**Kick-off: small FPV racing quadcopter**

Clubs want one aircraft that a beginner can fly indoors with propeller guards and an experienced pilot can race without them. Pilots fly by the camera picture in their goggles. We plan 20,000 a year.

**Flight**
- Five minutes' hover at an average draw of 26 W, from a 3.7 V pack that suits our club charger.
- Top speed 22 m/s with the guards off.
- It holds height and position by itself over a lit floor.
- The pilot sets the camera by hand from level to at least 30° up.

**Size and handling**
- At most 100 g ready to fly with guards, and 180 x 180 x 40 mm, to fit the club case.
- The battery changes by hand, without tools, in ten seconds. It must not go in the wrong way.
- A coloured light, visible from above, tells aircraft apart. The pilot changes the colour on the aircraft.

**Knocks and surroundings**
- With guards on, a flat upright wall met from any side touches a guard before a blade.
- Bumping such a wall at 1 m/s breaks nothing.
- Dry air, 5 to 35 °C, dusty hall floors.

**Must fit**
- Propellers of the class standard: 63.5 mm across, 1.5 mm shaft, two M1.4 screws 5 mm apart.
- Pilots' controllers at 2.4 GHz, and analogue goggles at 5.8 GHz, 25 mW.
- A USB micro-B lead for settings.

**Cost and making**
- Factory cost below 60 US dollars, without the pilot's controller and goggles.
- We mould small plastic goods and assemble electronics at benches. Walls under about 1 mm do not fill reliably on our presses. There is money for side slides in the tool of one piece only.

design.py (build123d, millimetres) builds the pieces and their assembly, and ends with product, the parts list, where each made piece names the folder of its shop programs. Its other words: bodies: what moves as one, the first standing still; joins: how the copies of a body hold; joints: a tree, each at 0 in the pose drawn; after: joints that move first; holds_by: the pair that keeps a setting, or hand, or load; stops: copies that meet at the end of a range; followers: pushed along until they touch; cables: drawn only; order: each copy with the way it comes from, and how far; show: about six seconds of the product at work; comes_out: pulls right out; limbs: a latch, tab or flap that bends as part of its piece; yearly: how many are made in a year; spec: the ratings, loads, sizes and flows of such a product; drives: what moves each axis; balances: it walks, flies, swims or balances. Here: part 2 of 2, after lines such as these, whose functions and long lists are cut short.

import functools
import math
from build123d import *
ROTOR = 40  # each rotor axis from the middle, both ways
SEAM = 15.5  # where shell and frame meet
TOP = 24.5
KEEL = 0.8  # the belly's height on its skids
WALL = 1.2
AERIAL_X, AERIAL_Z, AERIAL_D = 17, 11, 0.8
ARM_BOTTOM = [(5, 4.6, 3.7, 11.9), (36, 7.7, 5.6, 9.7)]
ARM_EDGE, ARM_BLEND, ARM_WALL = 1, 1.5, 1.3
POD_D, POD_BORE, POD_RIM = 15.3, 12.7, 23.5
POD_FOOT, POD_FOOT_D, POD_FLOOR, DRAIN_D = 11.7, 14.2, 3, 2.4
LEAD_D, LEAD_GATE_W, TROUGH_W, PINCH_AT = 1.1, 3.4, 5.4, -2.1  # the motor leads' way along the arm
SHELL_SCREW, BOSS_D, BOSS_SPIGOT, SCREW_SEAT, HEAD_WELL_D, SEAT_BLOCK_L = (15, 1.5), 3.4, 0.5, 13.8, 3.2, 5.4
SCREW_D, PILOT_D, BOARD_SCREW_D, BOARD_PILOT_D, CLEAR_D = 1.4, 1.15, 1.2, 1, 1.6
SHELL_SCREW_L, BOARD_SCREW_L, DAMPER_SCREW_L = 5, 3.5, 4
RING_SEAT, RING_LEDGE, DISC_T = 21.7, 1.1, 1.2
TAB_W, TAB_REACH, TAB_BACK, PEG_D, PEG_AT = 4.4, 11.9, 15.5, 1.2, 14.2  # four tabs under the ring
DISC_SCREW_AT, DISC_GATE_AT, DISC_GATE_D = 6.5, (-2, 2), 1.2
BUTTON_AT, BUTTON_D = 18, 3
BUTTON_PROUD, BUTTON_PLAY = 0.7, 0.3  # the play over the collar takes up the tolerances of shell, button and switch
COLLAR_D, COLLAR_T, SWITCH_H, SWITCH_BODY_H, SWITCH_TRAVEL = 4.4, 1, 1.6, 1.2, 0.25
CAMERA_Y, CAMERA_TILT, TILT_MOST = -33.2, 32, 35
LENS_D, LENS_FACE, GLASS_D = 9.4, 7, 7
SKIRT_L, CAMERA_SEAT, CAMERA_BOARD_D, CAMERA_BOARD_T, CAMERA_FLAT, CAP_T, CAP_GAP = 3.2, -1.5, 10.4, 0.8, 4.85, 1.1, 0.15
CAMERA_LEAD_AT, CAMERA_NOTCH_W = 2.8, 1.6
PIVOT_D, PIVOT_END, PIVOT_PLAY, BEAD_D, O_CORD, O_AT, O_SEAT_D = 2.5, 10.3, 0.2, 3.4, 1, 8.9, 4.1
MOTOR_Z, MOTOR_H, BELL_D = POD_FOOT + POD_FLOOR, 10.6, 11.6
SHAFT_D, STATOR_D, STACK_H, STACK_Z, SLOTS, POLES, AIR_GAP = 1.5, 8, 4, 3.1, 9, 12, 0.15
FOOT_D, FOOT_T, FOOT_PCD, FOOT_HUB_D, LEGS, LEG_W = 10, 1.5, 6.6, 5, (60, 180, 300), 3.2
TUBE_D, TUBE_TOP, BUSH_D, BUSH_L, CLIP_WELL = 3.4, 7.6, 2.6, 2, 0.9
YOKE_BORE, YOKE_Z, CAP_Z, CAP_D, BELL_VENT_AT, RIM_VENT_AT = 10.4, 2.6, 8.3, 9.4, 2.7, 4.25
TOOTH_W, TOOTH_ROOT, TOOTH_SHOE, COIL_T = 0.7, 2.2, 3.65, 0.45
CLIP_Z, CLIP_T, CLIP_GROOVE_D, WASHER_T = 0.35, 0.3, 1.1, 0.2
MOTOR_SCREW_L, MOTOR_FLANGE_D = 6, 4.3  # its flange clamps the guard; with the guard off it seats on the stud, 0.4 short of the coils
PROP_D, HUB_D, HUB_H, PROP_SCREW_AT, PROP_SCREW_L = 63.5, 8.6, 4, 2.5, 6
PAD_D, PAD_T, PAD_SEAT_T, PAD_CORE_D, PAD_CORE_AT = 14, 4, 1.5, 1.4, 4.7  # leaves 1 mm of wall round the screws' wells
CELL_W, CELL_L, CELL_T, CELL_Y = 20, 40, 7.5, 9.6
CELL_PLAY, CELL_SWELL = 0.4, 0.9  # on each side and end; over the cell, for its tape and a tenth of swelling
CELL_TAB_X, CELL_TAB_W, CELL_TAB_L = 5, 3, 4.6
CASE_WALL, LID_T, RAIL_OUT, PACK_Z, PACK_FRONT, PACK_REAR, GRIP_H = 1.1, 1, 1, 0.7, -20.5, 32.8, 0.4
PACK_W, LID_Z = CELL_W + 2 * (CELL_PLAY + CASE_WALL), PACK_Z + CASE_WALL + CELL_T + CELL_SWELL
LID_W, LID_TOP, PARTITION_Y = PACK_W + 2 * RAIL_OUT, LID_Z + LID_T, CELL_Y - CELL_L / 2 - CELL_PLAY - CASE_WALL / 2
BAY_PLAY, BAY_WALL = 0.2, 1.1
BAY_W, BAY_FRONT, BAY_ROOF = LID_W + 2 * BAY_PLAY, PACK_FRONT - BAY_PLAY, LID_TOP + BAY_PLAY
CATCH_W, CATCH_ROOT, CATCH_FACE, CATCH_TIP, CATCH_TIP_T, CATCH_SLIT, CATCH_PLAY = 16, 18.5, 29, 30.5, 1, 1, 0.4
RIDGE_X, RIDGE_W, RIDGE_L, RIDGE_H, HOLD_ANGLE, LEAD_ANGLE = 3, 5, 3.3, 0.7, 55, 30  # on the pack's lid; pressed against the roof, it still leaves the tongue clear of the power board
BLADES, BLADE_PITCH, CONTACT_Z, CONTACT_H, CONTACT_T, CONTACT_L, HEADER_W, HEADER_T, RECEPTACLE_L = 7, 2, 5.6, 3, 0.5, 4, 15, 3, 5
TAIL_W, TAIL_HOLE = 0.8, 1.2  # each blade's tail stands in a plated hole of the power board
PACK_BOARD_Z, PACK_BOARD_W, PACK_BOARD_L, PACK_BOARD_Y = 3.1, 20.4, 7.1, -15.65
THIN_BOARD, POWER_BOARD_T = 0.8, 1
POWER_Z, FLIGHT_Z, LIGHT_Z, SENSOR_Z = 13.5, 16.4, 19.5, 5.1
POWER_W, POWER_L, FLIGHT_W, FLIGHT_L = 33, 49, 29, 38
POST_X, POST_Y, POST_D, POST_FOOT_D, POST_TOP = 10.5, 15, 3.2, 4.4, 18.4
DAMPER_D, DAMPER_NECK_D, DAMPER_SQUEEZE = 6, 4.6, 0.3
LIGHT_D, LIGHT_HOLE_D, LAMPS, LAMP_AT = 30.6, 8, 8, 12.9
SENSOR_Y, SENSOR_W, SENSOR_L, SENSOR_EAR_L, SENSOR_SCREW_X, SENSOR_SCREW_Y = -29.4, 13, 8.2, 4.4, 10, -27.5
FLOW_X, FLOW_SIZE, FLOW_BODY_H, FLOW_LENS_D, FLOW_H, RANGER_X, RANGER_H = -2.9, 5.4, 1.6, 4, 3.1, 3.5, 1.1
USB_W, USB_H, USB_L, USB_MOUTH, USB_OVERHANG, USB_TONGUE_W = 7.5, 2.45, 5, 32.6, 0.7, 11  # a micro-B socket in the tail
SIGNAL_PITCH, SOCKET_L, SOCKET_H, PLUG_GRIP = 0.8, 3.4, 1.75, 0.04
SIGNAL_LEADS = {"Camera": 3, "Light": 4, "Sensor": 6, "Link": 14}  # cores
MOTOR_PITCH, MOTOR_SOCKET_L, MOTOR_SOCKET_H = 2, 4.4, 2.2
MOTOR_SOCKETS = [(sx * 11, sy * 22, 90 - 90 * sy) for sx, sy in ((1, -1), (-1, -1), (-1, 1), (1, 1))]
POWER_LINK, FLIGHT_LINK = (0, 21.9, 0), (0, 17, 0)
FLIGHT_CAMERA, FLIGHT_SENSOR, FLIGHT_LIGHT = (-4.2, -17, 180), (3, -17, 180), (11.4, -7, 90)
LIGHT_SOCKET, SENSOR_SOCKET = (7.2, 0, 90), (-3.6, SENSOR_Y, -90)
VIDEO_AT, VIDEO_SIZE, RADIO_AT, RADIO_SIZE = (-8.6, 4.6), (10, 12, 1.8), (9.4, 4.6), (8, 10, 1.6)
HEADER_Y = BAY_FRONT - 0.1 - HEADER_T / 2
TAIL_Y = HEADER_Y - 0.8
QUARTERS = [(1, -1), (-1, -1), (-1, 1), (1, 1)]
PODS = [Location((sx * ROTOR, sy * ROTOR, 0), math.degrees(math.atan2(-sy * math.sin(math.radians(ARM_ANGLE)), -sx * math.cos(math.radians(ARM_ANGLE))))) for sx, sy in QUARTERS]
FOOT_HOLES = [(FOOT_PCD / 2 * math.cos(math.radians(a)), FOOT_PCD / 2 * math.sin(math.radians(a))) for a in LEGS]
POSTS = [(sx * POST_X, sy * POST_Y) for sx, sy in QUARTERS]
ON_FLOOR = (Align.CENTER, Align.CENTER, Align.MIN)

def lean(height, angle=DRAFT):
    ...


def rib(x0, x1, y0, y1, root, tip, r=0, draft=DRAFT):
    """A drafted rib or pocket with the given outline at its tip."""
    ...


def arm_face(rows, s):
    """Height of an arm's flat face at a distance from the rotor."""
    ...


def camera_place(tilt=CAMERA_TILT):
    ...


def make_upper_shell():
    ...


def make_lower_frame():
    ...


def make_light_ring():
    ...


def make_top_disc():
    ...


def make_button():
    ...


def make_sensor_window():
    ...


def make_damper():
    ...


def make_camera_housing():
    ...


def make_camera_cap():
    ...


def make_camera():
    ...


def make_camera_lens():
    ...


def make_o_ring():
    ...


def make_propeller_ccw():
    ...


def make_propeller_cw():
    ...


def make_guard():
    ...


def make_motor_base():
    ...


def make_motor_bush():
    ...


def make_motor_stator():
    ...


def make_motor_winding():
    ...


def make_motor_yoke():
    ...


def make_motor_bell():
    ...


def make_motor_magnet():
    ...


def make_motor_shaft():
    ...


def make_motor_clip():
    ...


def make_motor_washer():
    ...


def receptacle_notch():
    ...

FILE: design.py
def make_battery_tray():
    half, floor, grow = PACK_W / 2, PACK_Z + CASE_WALL, lean(LID_Z - PACK_Z)
    with BuildPart() as p:
        add(rib(-half, half, PACK_FRONT + grow, PACK_REAR - grow, LID_Z, PACK_Z, 1.2))
        chamfer(p.faces().sort_by(Axis.Z)[0].edges(), 0.4)
        add(rib(-half + CASE_WALL, half - CASE_WALL, PACK_FRONT + grow + CASE_WALL, PACK_REAR - grow - WALL, LID_Z + 0.1, floor, 0.4), mode=Mode.SUBTRACT)
        fillet(p.faces().filter_by(Plane.XY).sort_by(Axis.Z)[1].edges(), 0.3)
        add(receptacle_notch(), mode=Mode.SUBTRACT)
        # Ledges for the board, and the lower half of the wall between board and cell; the cell's tabs pass over it
        add([rib(s * (half - 2), s * (half - 0.5), PACK_FRONT + 0.5, PARTITION_Y, floor - 0.1, PACK_BOARD_Z) for s in (-1, 1)])
        add(rib(-half + 0.5, half - 0.5, PARTITION_Y - CASE_WALL / 2, PARTITION_Y + CASE_WALL / 2, floor - 0.1, PACK_BOARD_Z + THIN_BOARD - 0.1))
        # Ridges for the thumb that draws the pack out
        with Locations(*[(0, PACK_REAR - 1.5 - 2.5 * k) for k in range(3)]):
            add(rib(-half + 3, half - 3, -CASE_WALL / 2, CASE_WALL / 2, PACK_Z + 0.1, PACK_Z - GRIP_H, draft=10))
    return p.part


def make_battery_lid():
    inner = PACK_W / 2 - CASE_WALL + lean(LID_Z - PACK_Z - CASE_WALL) - 0.05
    with BuildPart() as p:
        with BuildSketch(Plane.XY.offset(LID_Z)) as plan:  # its overhang is the pack's two rails
            with Locations((0, PACK_FRONT)):
                Rectangle(LID_W, PACK_REAR - PACK_FRONT, align=(Align.CENTER, Align.MIN))
            chamfer(plan.vertices().group_by(Axis.Y)[0], 0.8)
            fillet(plan.vertices().group_by(Axis.Y)[-1], 1.3)
        extrude(amount=LID_T)
        # The ridge that the frame's catch drops over; it lies to one side, and so is the pack's key as well
        heel = CATCH_FACE + lean(BAY_PLAY, 90 - HOLD_ANGLE)
        with BuildSketch(Plane.YZ.offset(RIDGE_X)):
            Polygon((heel - RIDGE_L, LID_TOP), (heel, LID_TOP), (heel - lean(RIDGE_H, 90 - HOLD_ANGLE), LID_TOP + RIDGE_H),
                    (heel - RIDGE_L + lean(RIDGE_H, 90 - LEAD_ANGLE), LID_TOP + RIDGE_H), align=None)
        extrude(amount=RIDGE_W / 2, both=True)
        back = PACK_FRONT + RECEPTACLE_L + 0.2  # this wall takes the blades' push
        add(rib(-HEADER_W / 2, HEADER_W / 2, back, back + WALL, LID_Z + 0.1, CONTACT_Z + 1, draft=1))
        # The upper half of the wall between board and cell, the cell's rear stop, and two tongues: all locate the lid in the tray
        add(rib(0.15 - inner, inner - 0.15, PARTITION_Y - CASE_WALL / 2 - 0.2, PARTITION_Y + CASE_WALL / 2, LID_Z + 0.1, PACK_BOARD_Z + THIN_BOARD + 0.5))
        add(rib(0.6 - inner, inner - 0.6, CELL_Y + CELL_L / 2 + CELL_PLAY + 0.1, PACK_REAR - WALL - 0.2, LID_Z + 0.1, LID_Z - CELL_T / 2, draft=1))
        add([rib(s * (inner - 1.1), s * (inner - 0.1), PACK_FRONT + CASE_WALL + 0.2, PARTITION_Y, LID_Z + 0.1, LID_Z - 1.8, draft=2) for s in (-1, 1)])
    return p.part


def make_cell():
    with BuildPart() as p:
        with Locations((0, CELL_Y, PACK_Z + CASE_WALL)):
            Box(CELL_W, CELL_L, CELL_T, align=ON_FLOOR)
        fillet(p.edges(), 1)
        with Locations(*[(s * CELL_TAB_X, CELL_Y - CELL_L / 2 + 0.5, PACK_BOARD_Z + THIN_BOARD) for s in (-1, 1)]):
            Box(CELL_TAB_W, CELL_TAB_L + 0.5, 0.2, align=(Align.CENTER, Align.MAX, Align.MIN))
    return p.part


def make_battery_receptacle():
    z = PACK_BOARD_Z + THIN_BOARD
    with BuildPart() as p:
        with Locations((0, PACK_FRONT, z)):
            Box(HEADER_W, RECEPTACLE_L, LID_Z - z, align=(Align.CENTER, Align.MIN, Align.MIN))
        with Locations((0, PACK_FRONT, CONTACT_Z - 0.3)), GridLocations(BLADE_PITCH, 0, BLADES, 1):
            Box(CONTACT_T, CONTACT_L + 0.3, CONTACT_H + 0.6, align=(Align.CENTER, Align.MIN, Align.MIN), mode=Mode.SUBTRACT)
    return p.part


def make_battery_header():
    with BuildPart() as p:
        with Locations((0, HEADER_Y, CONTACT_Z - 0.4)):
            Box(HEADER_W, HEADER_T, POWER_Z - CONTACT_Z + 0.4, align=ON_FLOOR)
        with Locations((0, HEADER_Y + HEADER_T / 2, CONTACT_Z)), GridLocations(BLADE_PITCH, 0, BLADES, 1):  # three for plus, the thermistor, three for minus
            Box(CONTACT_T, CONTACT_L, CONTACT_H, align=(Align.CENTER, Align.MIN, Align.MIN))
        chamfer(p.edges().filter_by(Axis.Z).group_by(Axis.Y)[-1], 0.2)
        with Locations((0, TAIL_Y, POWER_Z)), GridLocations(BLADE_PITCH, 0, BLADES, 1):
            Box(CONTACT_T, TAIL_W, POWER_BOARD_T + 0.4, align=ON_FLOOR)
    return p.part


# ---------------------------------------------------------------- Boards and what is soldered to them

def make_power_board():
    with BuildPart() as p:
        with BuildSketch() as plan:
            RectangleRounded(POWER_W, POWER_L, 1.5)
            Rectangle(USB_TONGUE_W, USB_MOUTH - USB_OVERHANG, align=(Align.CENTER, Align.MIN))
            fillet(plan.vertices().filter_by(lambda v: abs(v.X) < USB_TONGUE_W), 1)
            with Locations(*POSTS):
                Circle(POST_D / 2 + 0.2, mode=Mode.SUBTRACT)
            with Locations((0, TAIL_Y)), GridLocations(BLADE_PITCH, 0, BLADES, 1):
                Circle(TAIL_HOLE / 2, mode=Mode.SUBTRACT)
        extrude(amount=POWER_BOARD_T)
    return p.part


def make_flight_board():
    with BuildPart() as p:
        with BuildSketch():
            RectangleRounded(FLIGHT_W, FLIGHT_L, 1.5)
            with Locations(*POSTS):
                Circle(DAMPER_NECK_D / 2, mode=Mode.SUBTRACT)
            with GridLocations(FLIGHT_W, 2 * POST_Y, 2, 2):  # the dampers are pushed in from the side
                Rectangle(FLIGHT_W - 2 * POST_X, DAMPER_NECK_D - 0.8, mode=Mode.SUBTRACT)
        extrude(amount=THIN_BOARD)
    return p.part


def make_light_board():
    with BuildPart() as p:
        with BuildSketch() as plan:
            Circle(LIGHT_D / 2)
            with Locations((0, BUTTON_AT - 2)):
                Rectangle(8, 9.6)
            fillet(plan.vertices().filter_by(lambda v: v.Y > LIGHT_D / 3), 1)
            Circle(LIGHT_HOLE_D / 2, mode=Mode.SUBTRACT)
            with GridLocations(0, 2 * DISC_SCREW_AT, 1, 2):
                Circle(CLEAR_D / 2, mode=Mode.SUBTRACT)
            with PolarLocations(PEG_AT + 0.8, 2, 45, 180):
                SlotCenterToCenter(1.6, PEG_D + 0.3, mode=Mode.SUBTRACT)
        extrude(amount=THIN_BOARD)
    return p.part


def make_sensor_board():
    with BuildPart() as p:
        with BuildSketch() as plan:
            Rectangle(SENSOR_W, SENSOR_L)
            with Locations((0, (SENSOR_L - SENSOR_EAR_L) / 2)):
                Rectangle(2 * SENSOR_SCREW_X + SENSOR_EAR_L, SENSOR_EAR_L)
            fillet(plan.vertices(), 0.5)
            with Locations((0, SENSOR_SCREW_Y - SENSOR_Y)), GridLocations(2 * SENSOR_SCREW_X, 0, 2, 1):
                Circle(CLEAR_D / 2, mode=Mode.SUBTRACT)
        extrude(amount=THIN_BOARD)
    return p.part


def make_battery_board():
    with BuildPart() as p:
        with BuildSketch():
            RectangleRounded(PACK_BOARD_W, PACK_BOARD_L, 0.5)
        extrude(amount=THIN_BOARD)
    return p.part


def plug(ways, pitch, length, height, grip=PLUG_GRIP):
    """A keyed plug as it sits in its socket; its leads leave toward +y."""
    wide = ways * pitch + 1 + grip
    with BuildPart() as p:
        with Locations((0, 1 - length / 2, 0.3)):
            Box(wide, length, height - 0.6, align=(Align.CENTER, Align.MIN, Align.MIN))
        with Locations((ways * pitch / 2, 1 - length / 2, height - 0.3)):  # the key
            Box(0.4, length, 0.3, align=(Align.CENTER, Align.MIN, Align.MIN))
        with Locations((0, length / 2 + 0.4, 0.3)):  # the grip
            Box(wide + 0.8, 0.6, height - 0.6, align=(Align.CENTER, Align.MIN, Align.MIN))
    return p.part


def socket(ways, pitch, length, height):
    with BuildPart() as p:
        Box(ways * pitch + 2, length, height, align=ON_FLOOR)
        add(plug(ways, pitch, length, height, 0), mode=Mode.SUBTRACT)
    return p.part


def make_motor_socket():
    return socket(3, MOTOR_PITCH, MOTOR_SOCKET_L, MOTOR_SOCKET_H)


def make_motor_plug():
    return plug(3, MOTOR_PITCH, MOTOR_SOCKET_L, MOTOR_SOCKET_H)


def make_signal_socket(ways):
    return socket(ways, SIGNAL_PITCH, SOCKET_L, SOCKET_H)


def make_signal_plug(ways):
    return plug(ways, SIGNAL_PITCH, SOCKET_L, SOCKET_H)


def make_usb_socket():
    """Its mouth, at y = 0, takes a USB micro-B plug: 6.9 x 1.85, 3.5 deep."""
    mouth_w, mouth_h, deep, corner = 6.9, 1.85, 3.5, 0.7
    with BuildPart() as p:
        with BuildSketch(Plane.XZ) as shell, Locations((0, USB_H / 2)):
            Rectangle(USB_W, USB_H)
            chamfer(shell.vertices().group_by(Axis.Y)[0], corner + 0.2)
        extrude(amount=USB_L)
        with BuildSketch(Plane.XZ) as mouth, Locations((0, USB_H / 2)):
            Rectangle(mouth_w, mouth_h)
            chamfer(mouth.vertices().group_by(Axis.Y)[0], corner)
            with Locations((0, 0.35)):  # the tongue with the five contacts
                Rectangle(5, 0.6, mode=Mode.SUBTRACT)
        extrude(amount=deep, mode=Mode.SUBTRACT)
    return p.part


def radio_module(size):
    """A shielded module on a board of its own."""
    with BuildPart() as p:
        Box(size[0], size[1], 0.6, align=ON_FLOOR)
        with BuildSketch():
            RectangleRounded(size[0] - 1.2, size[1] - 1.2, 0.5)
        extrude(amount=size[2])
    return p.part


def make_video_transmitter():
    return radio_module(VIDEO_SIZE)


def make_receiver():
    return radio_module(RADIO_SIZE)


def make_flow_sensor():
    with BuildPart() as p:
        Box(FLOW_SIZE, FLOW_SIZE, FLOW_BODY_H, align=ON_FLOOR)
        Cylinder(FLOW_LENS_D / 2, FLOW_H, align=ON_FLOOR)
        with Locations((0, 0, FLOW_H)):
            Hole(0.8, 0.4)
    return p.part


def make_switch_body():
    with BuildPart() as p:
        Box(3, 2.5, SWITCH_BODY_H, align=ON_FLOOR)
        Box(4, 1.4, 0.15, align=ON_FLOOR)
        with Locations((0, 0, SWITCH_BODY_H - 0.3 - SWITCH_TRAVEL)):
            Cylinder(0.8, 1, align=ON_FLOOR, mode=Mode.SUBTRACT)
    return p.part


def make_switch_plunger():
    with BuildPart() as p:
        with Locations((0, 0, SWITCH_BODY_H - 0.3)):
            Cylinder(0.75, SWITCH_H - SWITCH_BODY_H + 0.3, align=ON_FLOOR)
    return p.part


# ---------------------------------------------------------------- Screws

def screw(length, head_d, head_h, point=0.2, flange_d=0.0, key=0.0, d=SCREW_D):
    """Head on z = 0, shank toward -z; with a hexagon socket if a key is given, else a cross recess."""
    r, rim = d / 2, head_d / 2
    edge = 0.15 if key else 0.4 * head_h
    flange = [(flange_d / 2, 0), (flange_d / 2, 0.3), (rim, 0.3)] if flange_d else [(rim, 0)]
    with BuildPart() as p:
        with BuildSketch(Plane.XZ):
            Polygon((0, -length), (max(r - point, 0.15), -length), (r, point - length), (r, 0), *flange, (rim, head_h - edge), (rim - edge, head_h), (0, head_h), align=None)
        revolve(axis=Axis.Z)
        with BuildSketch(Plane.XY.offset(head_h)):
            if key:
                RegularPolygon(key / 2, 6, major_radius=False)
            else:
                Rectangle(d, d / 4)
                Rectangle(d / 4, d)
        extrude(amount=-0.6 * head_h, mode=Mode.SUBTRACT)
    return p.part


def make_shell_screw():
    return screw(SHELL_SCREW_L, 2.7, 1.16, 1.1)


def make_board_screw():
    return screw(BOARD_SCREW_L, 2.3, 1, 0.96, d=BOARD_SCREW_D)


def make_damper_screw():
    return screw(DAMPER_SCREW_L, 2.7, 1.1, 1.1, flange_d=5)


def make_motor_screw():
    return screw(MOTOR_SCREW_L, 2.5, 1, flange_d=MOTOR_FLANGE_D)


def make_propeller_screw():
    return screw(PROP_SCREW_L, 2.6, 1.4, key=1.3)


def on_board(place, z):
    return Location((place[0], place[1], z), place[2])


POWER_TOP, FLIGHT_TOP, LIGHT_TOP, SENSOR_TOP = POWER_Z + POWER_BOARD_T, FLIGHT_Z + THIN_BOARD, LIGHT_Z + THIN_BOARD, SENSOR_Z + THIN_BOARD
MOTOR_PLACES = [on_board(place, POWER_TOP) for place in MOTOR_SOCKETS]
LINK_PLACES = [on_board(POWER_LINK, POWER_TOP), on_board(FLIGHT_LINK, FLIGHT_TOP)]
SENSOR_PLACES = [on_board(SENSOR_SOCKET, SENSOR_TOP), on_board(FLIGHT_SENSOR, FLIGHT_TOP)]
LIGHT_PLACES = [on_board(LIGHT_SOCKET, LIGHT_TOP), on_board(FLIGHT_LIGHT, FLIGHT_TOP)]
CAMERA_PLUG_PLACE = on_board(FLIGHT_CAMERA, FLIGHT_TOP)
STATORS = [place * Pos(0, 0, MOTOR_Z) for place in PODS]
ROTORS = [Location((sx * ROTOR, sy * ROTOR, MOTOR_Z), 90 + 90 * sy) for sx, sy in QUARTERS]
UPSIDE_DOWN = Rot(180, 0, 0)

if __name__ == "__main__":
    guard, damper, o_ring, ccw, cw = make_guard(), make_damper(), make_o_ring(), make_propeller_ccw(), make_propeller_cw()
    base, bush, stator, winding, yoke, bell = make_motor_base(), make_motor_bush(), make_motor_stator(), make_motor_winding(), make_motor_yoke(), make_motor_bell()
    magnet, shaft, clip, washer = make_motor_magnet(), make_motor_shaft(), make_motor_clip(), make_motor_washer()
    motor_socket, motor_plug = make_motor_socket(), make_motor_plug()
    sockets, plugs = ({lead: make(ways) for lead, ways in SIGNAL_LEADS.items()} for make in (make_signal_socket, make_signal_plug))
    shell_screw, board_screw, damper_screw, motor_screw, propeller_screw = make_shell_screw(), make_board_screw(), make_damper_screw(), make_motor_screw(), make_propeller_screw()
    assembly = Compound(children=[
        Location() * make_lower_frame(),  # Lower frame-1
        Location() * make_upper_shell(),  # Upper shell-1
        Pos(0, 0, RING_SEAT) * make_light_ring(),  # Light ring-1
        Pos(0, 0, TOP - DISC_T) * make_top_disc(),  # Top disc-1
        Pos(0, BUTTON_AT, LIGHT_TOP + SWITCH_H) * make_button(),  # Button-1
        *[Rot(0, 0, turn) * guard for turn in (0, 180)],  # Guard
        *[place * Pos(0, 0, MOTOR_H) * cw for place in ROTORS[0::2]],  # Propeller CW
        *[place * Pos(0, 0, MOTOR_H) * ccw for place in ROTORS[1::2]],  # Propeller CCW
        *[place * Pos(s * PROP_SCREW_AT, 0, MOTOR_H + HUB_H) * propeller_screw for place in ROTORS for s in (-1, 1)],  # Propeller screw
        *[place * base for place in STATORS],  # Motor base
        *[place * Pos(0, 0, z) * bush for place in STATORS for z in (CLIP_WELL, TUBE_TOP + 0.2 - BUSH_L)],  # Motor bush
        *[place * Pos(0, 0, STACK_Z) * stator for place in STATORS],  # Motor stator
        *[place * Pos(0, 0, STACK_Z) * winding for place in STATORS],  # Motor winding
        *[place * bell for place in ROTORS],  # Motor bell
        *[place * yoke for place in ROTORS],  # Motor yoke
        *[place * Rot(0, 0, 360 * k / POLES) * magnet for place in ROTORS for k in range(POLES)],  # Motor magnet
        *[place * shaft for place in ROTORS],  # Motor shaft
        *[place * Pos(0, 0, CLIP_Z + CLIP_T) * washer for place in ROTORS],  # Motor washer
        *[place * Pos(0, 0, CLIP_Z) * clip for place in ROTORS],  # Motor clip
        *[place * Pos(x, y, POD_FOOT - PAD_SEAT_T) * UPSIDE_DOWN * motor_screw for place in PODS for x, y in FOOT_HOLES],  # Motor screw
        *[place * Pos(SHELL_SCREW[0], sx * sy * SHELL_SCREW[1], SCREW_SEAT) * UPSIDE_DOWN * shell_screw for place, (sx, sy) in zip(PODS, QUARTERS)],  # Shell screw
        camera_place() * make_camera_housing(),  # Camera housing-1
        camera_place() * Pos(0, 0, -SKIRT_L - CAP_GAP) * make_camera_cap(),  # Camera cap-1
        camera_place() * make_camera(),  # Camera-1
        camera_place() * Pos(0, 0, LENS_FACE - 1) * make_camera_lens(),  # Camera lens-1
        *[Location((s * O_AT, CAMERA_Y, SEAM), (0, 90, 0)) * o_ring for s in (-1, 1)],  # Friction ring
        Pos(0, 0, POWER_Z) * make_power_board(),  # Power board-1
        Location() * make_battery_header(),  # Battery header-1
        Pos(0, USB_MOUTH, POWER_TOP) * make_usb_socket(),  # USB socket-1
        *[place * motor_socket for place in MOTOR_PLACES],  # Motor socket
        *[place * motor_plug for place in MOTOR_PLACES],  # Motor plug
        *[Pos(x, y, POWER_TOP) * damper for x, y in POSTS],  # Damper
        *[Pos(x, y, POST_TOP) * damper_screw for x, y in POSTS],  # Damper screw
        Pos(0, 0, FLIGHT_Z) * make_flight_board(),  # Flight board-1
        Pos(*VIDEO_AT, FLIGHT_TOP) * make_video_transmitter(),  # Video transmitter-1
        Pos(*RADIO_AT, FLIGHT_TOP) * make_receiver(),  # Receiver-1
        *[place * sockets["Link"] for place in LINK_PLACES],  # Link socket
        *[place * plugs["Link"] for place in LINK_PLACES],  # Link plug
        *[place * sockets["Sensor"] for place in SENSOR_PLACES],  # Sensor socket
        *[place * plugs["Sensor"] for place in SENSOR_PLACES],  # Sensor plug
        *[place * sockets["Light"] for place in LIGHT_PLACES],  # Light socket
        *[place * plugs["Light"] for place in LIGHT_PLACES],  # Light plug
        CAMERA_PLUG_PLACE * sockets["Camera"],  # Camera socket-1
        CAMERA_PLUG_PLACE * plugs["Camera"],  # Camera plug-1
        Pos(0, 0, LIGHT_Z) * make_light_board(),  # Light board-1
        Pos(0, BUTTON_AT, LIGHT_TOP) * make_switch_body(),  # Switch body-1
        Pos(0, BUTTON_AT, LIGHT_TOP) * make_switch_plunger(),  # Switch plunger-1
        Pos(0, SENSOR_Y, SENSOR_Z) * make_sensor_board(),  # Sensor board-1
        Pos(FLOW_X, SENSOR_Y, SENSOR_Z) * UPSIDE_DOWN * make_flow_sensor(),  # Flow sensor-1
        Pos(FLOW_X, SENSOR_Y, KEEL + 0.1) * make_sensor_window(),  # Sensor window-1
        *[Pos(s * SENSOR_SCREW_X, SENSOR_SCREW_Y, SENSOR_TOP) * board_screw for s in (-1, 1)],  # Board screw
        *[Pos(0, s * DISC_SCREW_AT, LIGHT_Z) * UPSIDE_DOWN * board_screw for s in (-1, 1)],  # Board screw
        Location() * make_battery_tray(),  # Battery tray-1
        Location() * make_battery_lid(),  # Battery lid-1
        Location() * make_cell(),  # Cell-1
        Pos(0, PACK_BOARD_Y, PACK_BOARD_Z) * make_battery_board(),  # Battery board-1
        Location() * make_battery_receptacle(),  # Battery receptacle-1
    ])


def spot(place, x, y, z, way):
    """A point of a cable and its heading, from a piece's own coordinates."""
    return [list((place * Pos(x, y, z)).position), list((place * Pos(*way)).position - place.position)]


def lead_end(place, length, height, across=0.0, way=1):
    """Where a lead leaves its plug (way 1) or enters it (way -1)."""
    return ["airframe", *spot(place, across, length / 2 + 1, height / 2, (0, way, 0))]


def fixed(x, y, z, way):
    return ["airframe", [x, y, z], list(way)]


def motor_lead(k, phase):
    """From the winding down between the motor's legs, through the pod's gate, along the trough and its pinch, and into the plug. The middle lead lies on the other two."""
    sx, sy = QUARTERS[k]
    aside, over = LEAD_D / 2 * (phase - 1), 0.87 * LEAD_D * (phase == 1)
    along = lambda s, across, z, way=(1, 0, 0): ["airframe", *spot(PODS[k], s, sx * sy * (across + aside), z, way)]
    low = lambda s: arm_face(ARM_BOTTOM, s) + ARM_WALL + 0.6 * LEAD_D + over
    plug_y = abs(MOTOR_SOCKETS[k][1]) + MOTOR_SOCKET_L / 2 + 1
    return [along(FOOT_PCD / 2 + over / 2, 0, MOTOR_Z + STACK_Z - 2 * COIL_T, (0.6, 0, -1)), along(POD_D / 2 - 0.5, -0.3, low(POD_BORE / 2)),
            *(along(s, PINCH_AT, low(s)) for s in (SHELL_SCREW[0] - SEAT_BLOCK_L / 2, SHELL_SCREW[0] + SEAT_BLOCK_L / 2)),
            fixed(sx * (POWER_W / 2 - 0.5), sy * (plug_y + 2 - aside), POWER_TOP + 0.5 + over, (-sx, -0.15 * sy, 0.1)),
            lead_end(MOTOR_PLACES[k], MOTOR_SOCKET_L, MOTOR_SOCKET_H, sx * sy * MOTOR_PITCH * (phase - 1), -1)]


def aerial(side, at, size, way):
    """From its module over the boards' edge, and along the flank through a rib's notch."""
    return [fixed(at[0] + side * (size[0] / 2 - 0.6), at[1] + way * 2, FLIGHT_TOP + 1.1, (side, 0, 0)), fixed(side * (AERIAL_X + 0.4), at[1] - way * 1.5, POWER_TOP + 1, (0, -way, -1)),
            fixed(side * AERIAL_X, -way * 12, AERIAL_Z, (0, -way, 0)), fixed(side * AERIAL_X, -way * (POST_Y + 4), AERIAL_Z, (0, -way, 0))]


def copies(name, first, count=1):
    return [f"{name}-{n}" for n in range(first, first + count)]


def fixed_part(k):
    return [f"Motor {part}-{k + 1}" for part in ("base", "stator", "winding")] + copies("Motor bush", 2 * k + 1, 2)


def turning_part(k):
    return [f"Motor {part}-{k + 1}" for part in ("bell", "yoke", "shaft", "washer", "clip")] + copies("Motor magnet", POLES * k + 1, POLES)


def moulded(folder, finish, material="PC"):
    return {"folder": folder, "material": material, "finish": finish}


def board(folder):
    return {"folder": folder, "material": "FR4", "finish": "black plastic"}  # black solder mask


def bought(name, material, finish, grams, **more):
    return {"bought": name, "material": material, "finish": finish, "grams": grams, **more}


def thread(male, x, y, z0, z1, pitch=0.3):
    return {"male": male, "d": SCREW_D, "pitch": pitch, "from": [x, y, z0], "to": [x, y, z1]}


def put(names, way, travel):
    return {"put": [names] if isinstance(names, str) else names, "from": list(way), "travel": travel}


def plug_in(name, place):
    return put(name, spot(place, 0, 0, 0, (0, 1, 0))[1], 3.6 if "Motor" in name else 2.6)


NAMES = ["front left", "front right", "rear right", "rear left"]
PROPELLERS = ["Propeller CW-1", "Propeller CCW-1", "Propeller CW-2", "Propeller CCW-2"]
MOTOR = "brushless outrunner motor 0804, 9N12P, 10000 KV, 3.7 V 25 W, sensorless, shaft 1.5"
CAMERA = "analogue CMOS camera module with 1.8 mm M7 lens, 5 V 0.5 W"
SWITCH = "tactile switch 3 x 2.5 x 1.6, surface mount, 1.6 N"
WHITE = "#dfe0e2 plastic"
UP, DOWN = (0, 0, 1), (0, 0, -1)
SIGHT = spot(camera_place(), 0, 0, 0, UP)[1]
BACK = [-v for v in SIGHT]
CATCH_LIFT = 5  # degrees
LIGHT_LOOPS = [(-2.4, -1.8, (-1, -0.3)), (-11, -2.1, (-1, 0)), (-12.5, -3.4, (0, -1)), (-11, -4.7, (1, 0)), (3, -4.7, (1, 0)), (4.7, -7, (0, -1)), (3, -9.3, (-1, 0)),
               (-11, -9.3, (-1, 0)), (-12.2, -10.4, (0, -1)), (-11, -11.5, (1, 0)), (3.5, -11.8, (1, 0)), (6.3, -9, (0.2, 1))]  # x, y and heading

product = {
    "name": "FPV racing quadcopter with propeller guards",
    "yearly": 20000,
    "pieces": {
        "Lower frame": moulded("lower_frame", WHITE),
        "Upper shell": moulded("upper_shell", WHITE),
        "Light ring": moulded("light_ring", "#55f0a8 plastic"),  # a milky grade that takes the lamps' colour
        "Top disc": moulded("top_disc", WHITE),
        "Button": moulded("button", "black plastic"),
        "Guard": moulded("guard", "#ececee plastic"),
        "Propeller CW": moulded("propeller_cw", "clear"),
        "Propeller CCW": moulded("propeller_ccw", "clear"),
        "Camera housing": moulded("camera_housing", WHITE, "PC-ABS"),
        "Camera cap": moulded("camera_cap", WHITE, "PC-ABS"),
        "Battery tray": moulded("battery_tray", WHITE, "PC-ABS V0"),
        "Battery lid": moulded("battery_lid", WHITE, "PC-ABS V0"),
        "Damper": moulded("damper", "#3a6fd0 rubber", "silicone"),
        "Sensor window": {"folder": "sensor_window", "material": "PC", "finish": "clear"},
        "Power board": board("power_board"),
        "Flight board": board("flight_board"),
        "Light board": board("light_board"),
        "Sensor board": board("sensor_board"),
        "Battery board": board("battery_board"),
        "Motor base": bought(MOTOR, "aluminium 7075", "black anodised", 0.3, threads=[thread(False, x, y, 0, FOOT_T) for x, y in FOOT_HOLES]),
        "Motor bush": bought(MOTOR, "sintered bronze", "bronze", 0.05),
        "Motor stator": bought(MOTOR, "electrical steel", "steel", 0.66),
        "Motor winding": bought(MOTOR, "copper", "copper", 0.5),
        "Motor bell": bought(MOTOR, "aluminium 7075", "black anodised", 0.27, threads=[thread(False, s * PROP_SCREW_AT, 0, MOTOR_H, CAP_Z) for s in (-1, 1)]),
        "Motor yoke": bought(MOTOR, "steel", "nickel", 1.2),
        "Motor magnet": bought(MOTOR, "neodymium", "nickel", 0.07),
        "Motor shaft": bought(MOTOR, "hardened stainless steel 420", "steel", 0.2),
        "Motor washer": bought(MOTOR, "brass", "brass", 0.006),
        "Motor clip": bought(MOTOR, "spring steel", "blackened steel", 0.009),
        "Camera": bought(CAMERA, "ABS", "black plastic", 1.5),
        "Camera lens": bought(CAMERA, "glass", "#14181c plastic", 0.1),  # coated glass over a black barrel
        "Friction ring": {"bought": f"ORING {PIVOT_D}x{O_CORD}", "material": "silicone", "finish": "black rubber"},
        "Video transmitter": bought("video transmitter module 5.8 GHz 25 mW, 5 V 1 W", "FR4", "nickel", 1.2),
        "Receiver": bought("radio receiver module 2.4 GHz, 5 V 0.2 W", "FR4", "nickel", 0.6),
        "Flow sensor": bought("optical flow sensor module with lens, serial, 3.3 V 0.05 W", "PA6", "black plastic", 0.3),
        "Switch body": bought(SWITCH, "PA6", "black plastic", 0.02),
        "Switch plunger": bought(SWITCH, "PA6", "grey plastic", 0.002),
        "Cell": bought("lithium polymer pouch cell 752040, 3.7 V, 0.6 Ah, 20C, 40C burst", "aluminium foil", "aluminium", 12.8),
        "Battery header": bought(f"blade battery header, {BLADES} pole, {BLADE_PITCH} mm pitch, 7 A a contact, gold plated", "PA6", "black plastic", 1),
        "Battery receptacle": bought(f"blade battery receptacle, {BLADES} pole, {BLADE_PITCH} mm pitch, 7 A a contact, gold plated", "PA6", "black plastic", 0.8),
        "USB socket": bought("USB micro-B socket, surface mount", "stainless steel 304", "nickel", 0.2),
        "Motor socket": bought("wire-to-board socket, 3 pole, 2 mm pitch, 6.5 A", "PA6", "#e8e2d0 plastic", 0.12),
        "Motor plug": bought("keyed crimp plug, 3 pole, 2 mm pitch, 6.5 A", "PA6", "white plastic", 0.12),
        **{f"{lead} socket": bought(f"wire-to-board socket, {ways} pole, 0.8 mm pitch, 0.7 A", "PA6", "#e8e2d0 plastic", 0.012 * ways) for lead, ways in SIGNAL_LEADS.items()},
        **{f"{lead} plug": bought(f"keyed plug, {ways} pole, 0.8 mm pitch, 0.7 A", "PA6", "white plastic", 0.01 * ways) for lead, ways in SIGNAL_LEADS.items()},
        "Propeller screw": bought(f"socket cap screw DIN 912 M1.4 x {PROP_SCREW_L}, stainless, with nylon locking patch", "stainless steel 304", "steel", 0.11, threads=[thread(True, 0, 0, 0, -PROP_SCREW_L)]),
        "Motor screw": bought(f"flange head screw M1.4 x {MOTOR_SCREW_L}, cross recess, stainless, with nylon locking patch", "stainless steel 304", "steel", 0.12, threads=[thread(True, 0, 0, 0, -MOTOR_SCREW_L)]),
        "Shell screw": {"bought": f"TAPPING {SCREW_D}x{SHELL_SCREW_L}"},
        "Board screw": {"bought": f"TAPPING {BOARD_SCREW_D}x{BOARD_SCREW_L}"},
        "Damper screw": bought(f"thread-forming flange screw 1.4 x {DAMPER_SCREW_L}", "steel", "zinc steel", 0.11, threads=[thread(True, 0, 0, 0, -DAMPER_SCREW_L, -0.5)]),
    },
    "bodies": {
        "airframe": ["Lower frame-1"],
        **{f"{name} rotor": turning_part(k) + [PROPELLERS[k]] + copies("Propeller screw", 2 * k + 1, 2) for k, name in enumerate(NAMES)},
        "camera": ["Camera housing-1", "Camera cap-1", "Camera-1", "Camera lens-1", *copies("Friction ring", 1, 2)],
        "button": ["Button-1"],
        "plunger": ["Switch plunger-1"],
        "battery": ["Battery tray-1", "Battery lid-1", "Cell-1", "Battery board-1", "Battery receptacle-1"],
    },

    "joins": [
        ["Sensor window-1", "Lower frame-1", "glue"],
        ["Camera cap-1", "Camera housing-1", "glue"],  # solvent cement; a drop in the cap's notch grips the lead
        ["Battery lid-1", "Battery tray-1", "weld"],
        ["Cell-1", "Battery tray-1", "glue"],  # tape
        ["Cell-1", "Battery board-1", "solder"],
        ["Battery receptacle-1", "Battery board-1", "solder"],
        ["Flow sensor-1", "Sensor board-1", "solder"],
        ["Sensor socket-1", "Sensor board-1", "solder"],
        *[[part, "Light board-1", "solder"] for part in ("Switch body-1", "Light socket-1")],
        *[[part, "Power board-1", "solder"] for part in ("Battery header-1", "USB socket-1", "Link socket-1", *copies("Motor socket", 1, 4))],
        *[[part, "Flight board-1", "solder"] for part in ("Video transmitter-1", "Receiver-1", "Link socket-2", "Sensor socket-2", "Light socket-2", "Camera socket-1")],
        # Each plug is held by the friction lock that it is sold with, and pulls out by hand
        *[[f"{lead} plug-{n}", f"{lead} socket-{n}", "press"] for lead, count in (("Motor", 4), ("Link", 2), ("Sensor", 2), ("Light", 2), ("Camera", 1)) for n in range(1, count + 1)],
    ],
    "joints": [
        *[{"name": name, "type": "hinge", "on": "airframe", "moves": f"{name} rotor", "at": list(ROTORS[k].position + Vector(0, 0, MOTOR_H / 2)), "axis": [0, 0, 1]} for k, name in enumerate(NAMES)],
        {"name": "camera tilt", "type": "hinge", "on": "airframe", "moves": "camera", "at": [0, CAMERA_Y, SEAM], "axis": [-1, 0, 0], "range": [-CAMERA_TILT, TILT_MOST - CAMERA_TILT],
         "holds_by": ["Friction ring-1", "Lower frame-1"]},
        {"name": "light button", "type": "slide", "on": "airframe", "moves": "button", "at": [0, BUTTON_AT, TOP], "axis": [0, 0, -1], "range": [-BUTTON_PLAY, SWITCH_TRAVEL],
         "holds_by": "hand"},  # it lies on the plunger, whose dome lifts it again
        {"name": "switch", "type": "slide", "on": "airframe", "moves": "plunger", "at": [0, BUTTON_AT, LIGHT_TOP + SWITCH_H], "axis": [0, 0, -1], "range": [0, SWITCH_TRAVEL]},
        {"name": "battery", "type": "slide", "on": "airframe", "moves": "battery", "at": [0, CELL_Y, LID_Z], "axis": [0, 1, 0], "range": [0, 55], "comes_out": True,
         "after": {"catch": CATCH_LIFT}, "holds_by": ["Lower frame-1", "Battery lid-1"]},  # the pack itself lifts the catch as it is pulled out
    ],
    "limbs": [{"name": "catch", "of": "Lower frame-1", "box": [[-CATCH_W / 2 - 0.3, CATCH_ROOT, BAY_ROOF - 0.3], [CATCH_W / 2 + 0.3, CATCH_TIP + 0.3, BAY_ROOF + BAY_WALL + 0.3]],
               "at": [0, CATCH_ROOT, BAY_ROOF + BAY_WALL / 2], "axis": [1, 0, 0], "range": [0, CATCH_LIFT]}],
    "stops": [
        {"joint": "camera tilt", "at": -CAMERA_TILT, "between": ["Camera housing-1", "Lower frame-1"]},
        {"joint": "camera tilt", "at": TILT_MOST - CAMERA_TILT, "between": ["Camera housing-1", "Upper shell-1"]},
        {"joint": "light button", "at": -BUTTON_PLAY, "between": ["Button-1", "Upper shell-1"]},
        {"joint": "switch", "at": SWITCH_TRAVEL, "between": ["Switch plunger-1", "Switch body-1"]},
    ],
    "followers": [{"joint": "switch", "between": ["Switch plunger-1", "Button-1"], "toward": -1}],
    # Each motor's own rating: 30,000 rpm and 6 mN m, 19 W at the shaft from 25 W. One rotor takes that torque (at 24,000 rpm in still air), and its peak for a tenth of a second, to turn the aircraft; all four together get what the cell gives
    "drives": [{"joint": name, "by": [f"Motor stator-{k + 1}", f"Motor yoke-{k + 1}"], "rated": 0.006, "peak": 0.011, "speed": 180000} for k, name in enumerate(NAMES)],
    "balances": True,
    # Rails: VBAT 3.7 V from the cell through its protection board, a 40 A fuse and three blades each way (21 A), 12 A lasting, 24 A in bursts.
    #   The processor reads the whole current at the power board's shunt, the cell's voltage, and the pack's thermistor. It holds the throttle to 21 A,
    #   to 12 A once the burst time that the cell's maker allows is over or the pack is at 55 C, and to 3 V at the cell. The pack's own guard opens only at a short circuit (over 45 A) or at 2.5 V.
    #   Pulling the pack cuts everything. It is charged outside the aircraft, through the same blades.
    #   5 V, 0.7 A from the flight board's boost converter: camera, video transmitter, receiver, lamps, ground sensors. 3.3 V, 0.1 A from its buck-boost converter: processor and gyro.
    #   Until the motors are armed the transmitter is in pit mode and the lamps are dimmed.
    # Motors: each has three half bridges (6 A, 12 A in bursts) and a sensorless controller on the power board, and three silicone leads of 26 AWG in its arm.
    #   Each takes 2 A in a hover (12,400 rpm) and 5.2 A with all four at full throttle in a burst (21 A from the cell, 21,100 rpm, 2.8 times the weight); its rated 6.8 A is 5.5 A rms in a lead. No brakes, no encoders.
    # Link lead, 14 cores: 3 x VBAT, 3 x ground, 4 throttle signals, current, thermistor, the USB pair. Sensor lead, 6 cores: 5 V, ground, I2C for the ranger, serial for the flow sensor.
    # Light lead, 4 cores: 5 V, ground, lamp data, button. Camera lead, 3 cores: 5 V, ground, video. The stop button is on the pilot's controller.
    "cables": [
        *[{"d": LEAD_D, "finish": "black rubber", "through": motor_lead(k, phase)} for k in range(4) for phase in range(3)],
        {"d": 0.4, "finish": "grey plastic", "through": [lead_end(LINK_PLACES[0], SOCKET_L, SOCKET_H), fixed(0, 26.6, 16.8, UP), fixed(0, 24.5, 18.2, (0, -1, 0)), lead_end(LINK_PLACES[1], SOCKET_L, SOCKET_H, way=-1)]},
        {"d": 0.5, "finish": "grey plastic", "through": [lead_end(SENSOR_PLACES[0], SOCKET_L, SOCKET_H), fixed(3, -28.6, 6.8, (1, 0.4, 0)), fixed(5.8, -26.8, 10.5, UP), fixed(5.4, -26.2, 15, UP),
                                                         lead_end(SENSOR_PLACES[1], SOCKET_L, SOCKET_H, way=-1)]},
        # The light lead is 80 long, and lies in loops on the flight board: it is plugged in with the canopy standing on edge beside it
        {"d": 0.5, "finish": "grey plastic", "through": [lead_end(LIGHT_PLACES[0], SOCKET_L, SOCKET_H), fixed(0.5, -0.5, 20.7, (-1, -0.5, -0.4)),
                                                         *(fixed(x, y, LIGHT_Z - 0.7, (*way, 0)) for x, y, way in LIGHT_LOOPS), lead_end(LIGHT_PLACES[1], SOCKET_L, SOCKET_H, way=-1)]},
        # The camera's lead has a loop for the tilt, and for plugging in
        {"d": 0.8, "finish": "red plastic", "through": [["camera", *spot(camera_place(), 0, CAMERA_LEAD_AT, CAMERA_SEAT - CAMERA_BOARD_T, DOWN)], ["camera", *spot(camera_place(), 0, CAMERA_LEAD_AT, -SKIRT_L - CAP_GAP - CAP_T, DOWN)],
                                                        fixed(-3, -26.3, 16.6, (-1, -0.1, 0.5)), fixed(-9.5, -27.6, 19, (-1, 0, 0)), fixed(-12.3, -25, 19, (0, 1, 0)), fixed(-8.5, -22.8, 18.8, (1, 0, 0)),
                                                        lead_end(CAMERA_PLUG_PLACE, SOCKET_L, SOCKET_H, way=-1)]},
        # The two aerials lie along the flanks, one on each side
        {"d": AERIAL_D, "finish": "black plastic", "through": aerial(1, RADIO_AT, RADIO_SIZE, 1)},
        {"d": AERIAL_D, "finish": "grey plastic", "through": aerial(-1, VIDEO_AT, VIDEO_SIZE, -1)},
    ],
    "order": [
        {"put": ["Lower frame-1"]},
        put("Sensor window-1", DOWN, 5),
        {"group": "ground sensors", "steps": [{"put": ["Sensor board-1"]}, put("Flow sensor-1", DOWN, 5), put("Sensor socket-1", UP, 5), plug_in("Sensor plug-1", SENSOR_PLACES[0])]},
        put("@ground sensors", UP, 20),
        put(copies("Board screw", 1, 2), UP, 20),
        *[put(fixed_part(k) + turning_part(k), UP, 10) for k in range(4)],  # each motor's leads are pressed into the pinch of its arm
        put(copies("Guard", 1, 2), DOWN, 35),
        put(copies("Motor screw", 1, 12), DOWN, 10),
        {"group": "power", "steps": [{"put": ["Power board-1"]}, put("Battery header-1", DOWN, 5), put(["Link socket-1", "USB socket-1", *copies("Motor socket", 1, 4)], UP, 5), plug_in("Link plug-1", LINK_PLACES[0])]},
        put("@power", UP, 20),
        *[plug_in(f"Motor plug-{k + 1}", place) for k, place in enumerate(MOTOR_PLACES)],
        {"group": "flight", "steps": [{"put": ["Flight board-1"]}, put(["Video transmitter-1", "Receiver-1", "Link socket-2", "Sensor socket-2", "Light socket-2", "Camera socket-1"], UP, 5),
                                      *[put(f"Damper-{k + 1}", (sx, 0, 0), 8) for k, (sx, sy) in enumerate(QUARTERS)]]},
        put("@flight", UP, 15),
        put(copies("Damper screw", 1, 4), UP, 10),
        plug_in("Link plug-2", LINK_PLACES[1]),
        plug_in("Sensor plug-2", SENSOR_PLACES[1]),
        {"group": "camera", "steps": [{"put": ["Camera housing-1"]}, put(["Camera-1", "Camera lens-1"], BACK, 12), put("Camera cap-1", BACK, 5),
                                      put("Friction ring-1", (-1, 0, 0), 3), put("Friction ring-2", (1, 0, 0), 3)]},
        put("@camera", UP, 15),
        plug_in("Camera plug-1", CAMERA_PLUG_PLACE),
        {"group": "lights", "steps": [{"put": ["Light board-1"]}, put(["Switch body-1", "Switch plunger-1"], UP, 5), put("Light socket-1", UP, 5), plug_in("Light plug-1", LIGHT_PLACES[0])]},
        {"group": "canopy", "steps": [{"put": ["Upper shell-1"]}, put("Button-1", DOWN, 12), put("@lights", DOWN, 12), put("Light ring-1", UP, 5), put("Top disc-1", UP, 8),
                                      put(copies("Board screw", 3, 2), DOWN, 12)]},
        plug_in("Light plug-2", LIGHT_PLACES[1]),
        put("@canopy", UP, 20),
        put(copies("Shell screw", 1, 4), DOWN, 15),
        put(PROPELLERS, UP, 10),
        put(copies("Propeller screw", 1, 8), UP, 10),
        {"group": "cell", "steps": [{"put": ["Battery board-1"]}, put("Battery receptacle-1", UP, 5), put("Cell-1", UP, 10)]},
        {"group": "pack", "steps": [{"put": ["Battery tray-1"]}, put("@cell", UP, 12), put("Battery lid-1", UP, 5)]},
        put("@pack", (0, 1, 0), 56),
    ],
    "show": [
        {"move": {"light button": SWITCH_TRAVEL}, "seconds": 0.3},
        {"move": {"light button": 0}, "light": True, "seconds": 0.3},
        {"move": {"camera tilt": -CAMERA_TILT}, "seconds": 0.7},
        {"move": {"camera tilt": 0}, "seconds": 0.7},
        {"move": {name: 2880 * (1 if k % 2 else -1) for k, name in enumerate(NAMES)}, "seconds": 4, "steady": True},
    ],
    "spec": {"grams": 92.3, "size": [158, 162, None], "volts": 3.7, "watts": 26, "run_hours": 0.083, "rpm": 30000},
}
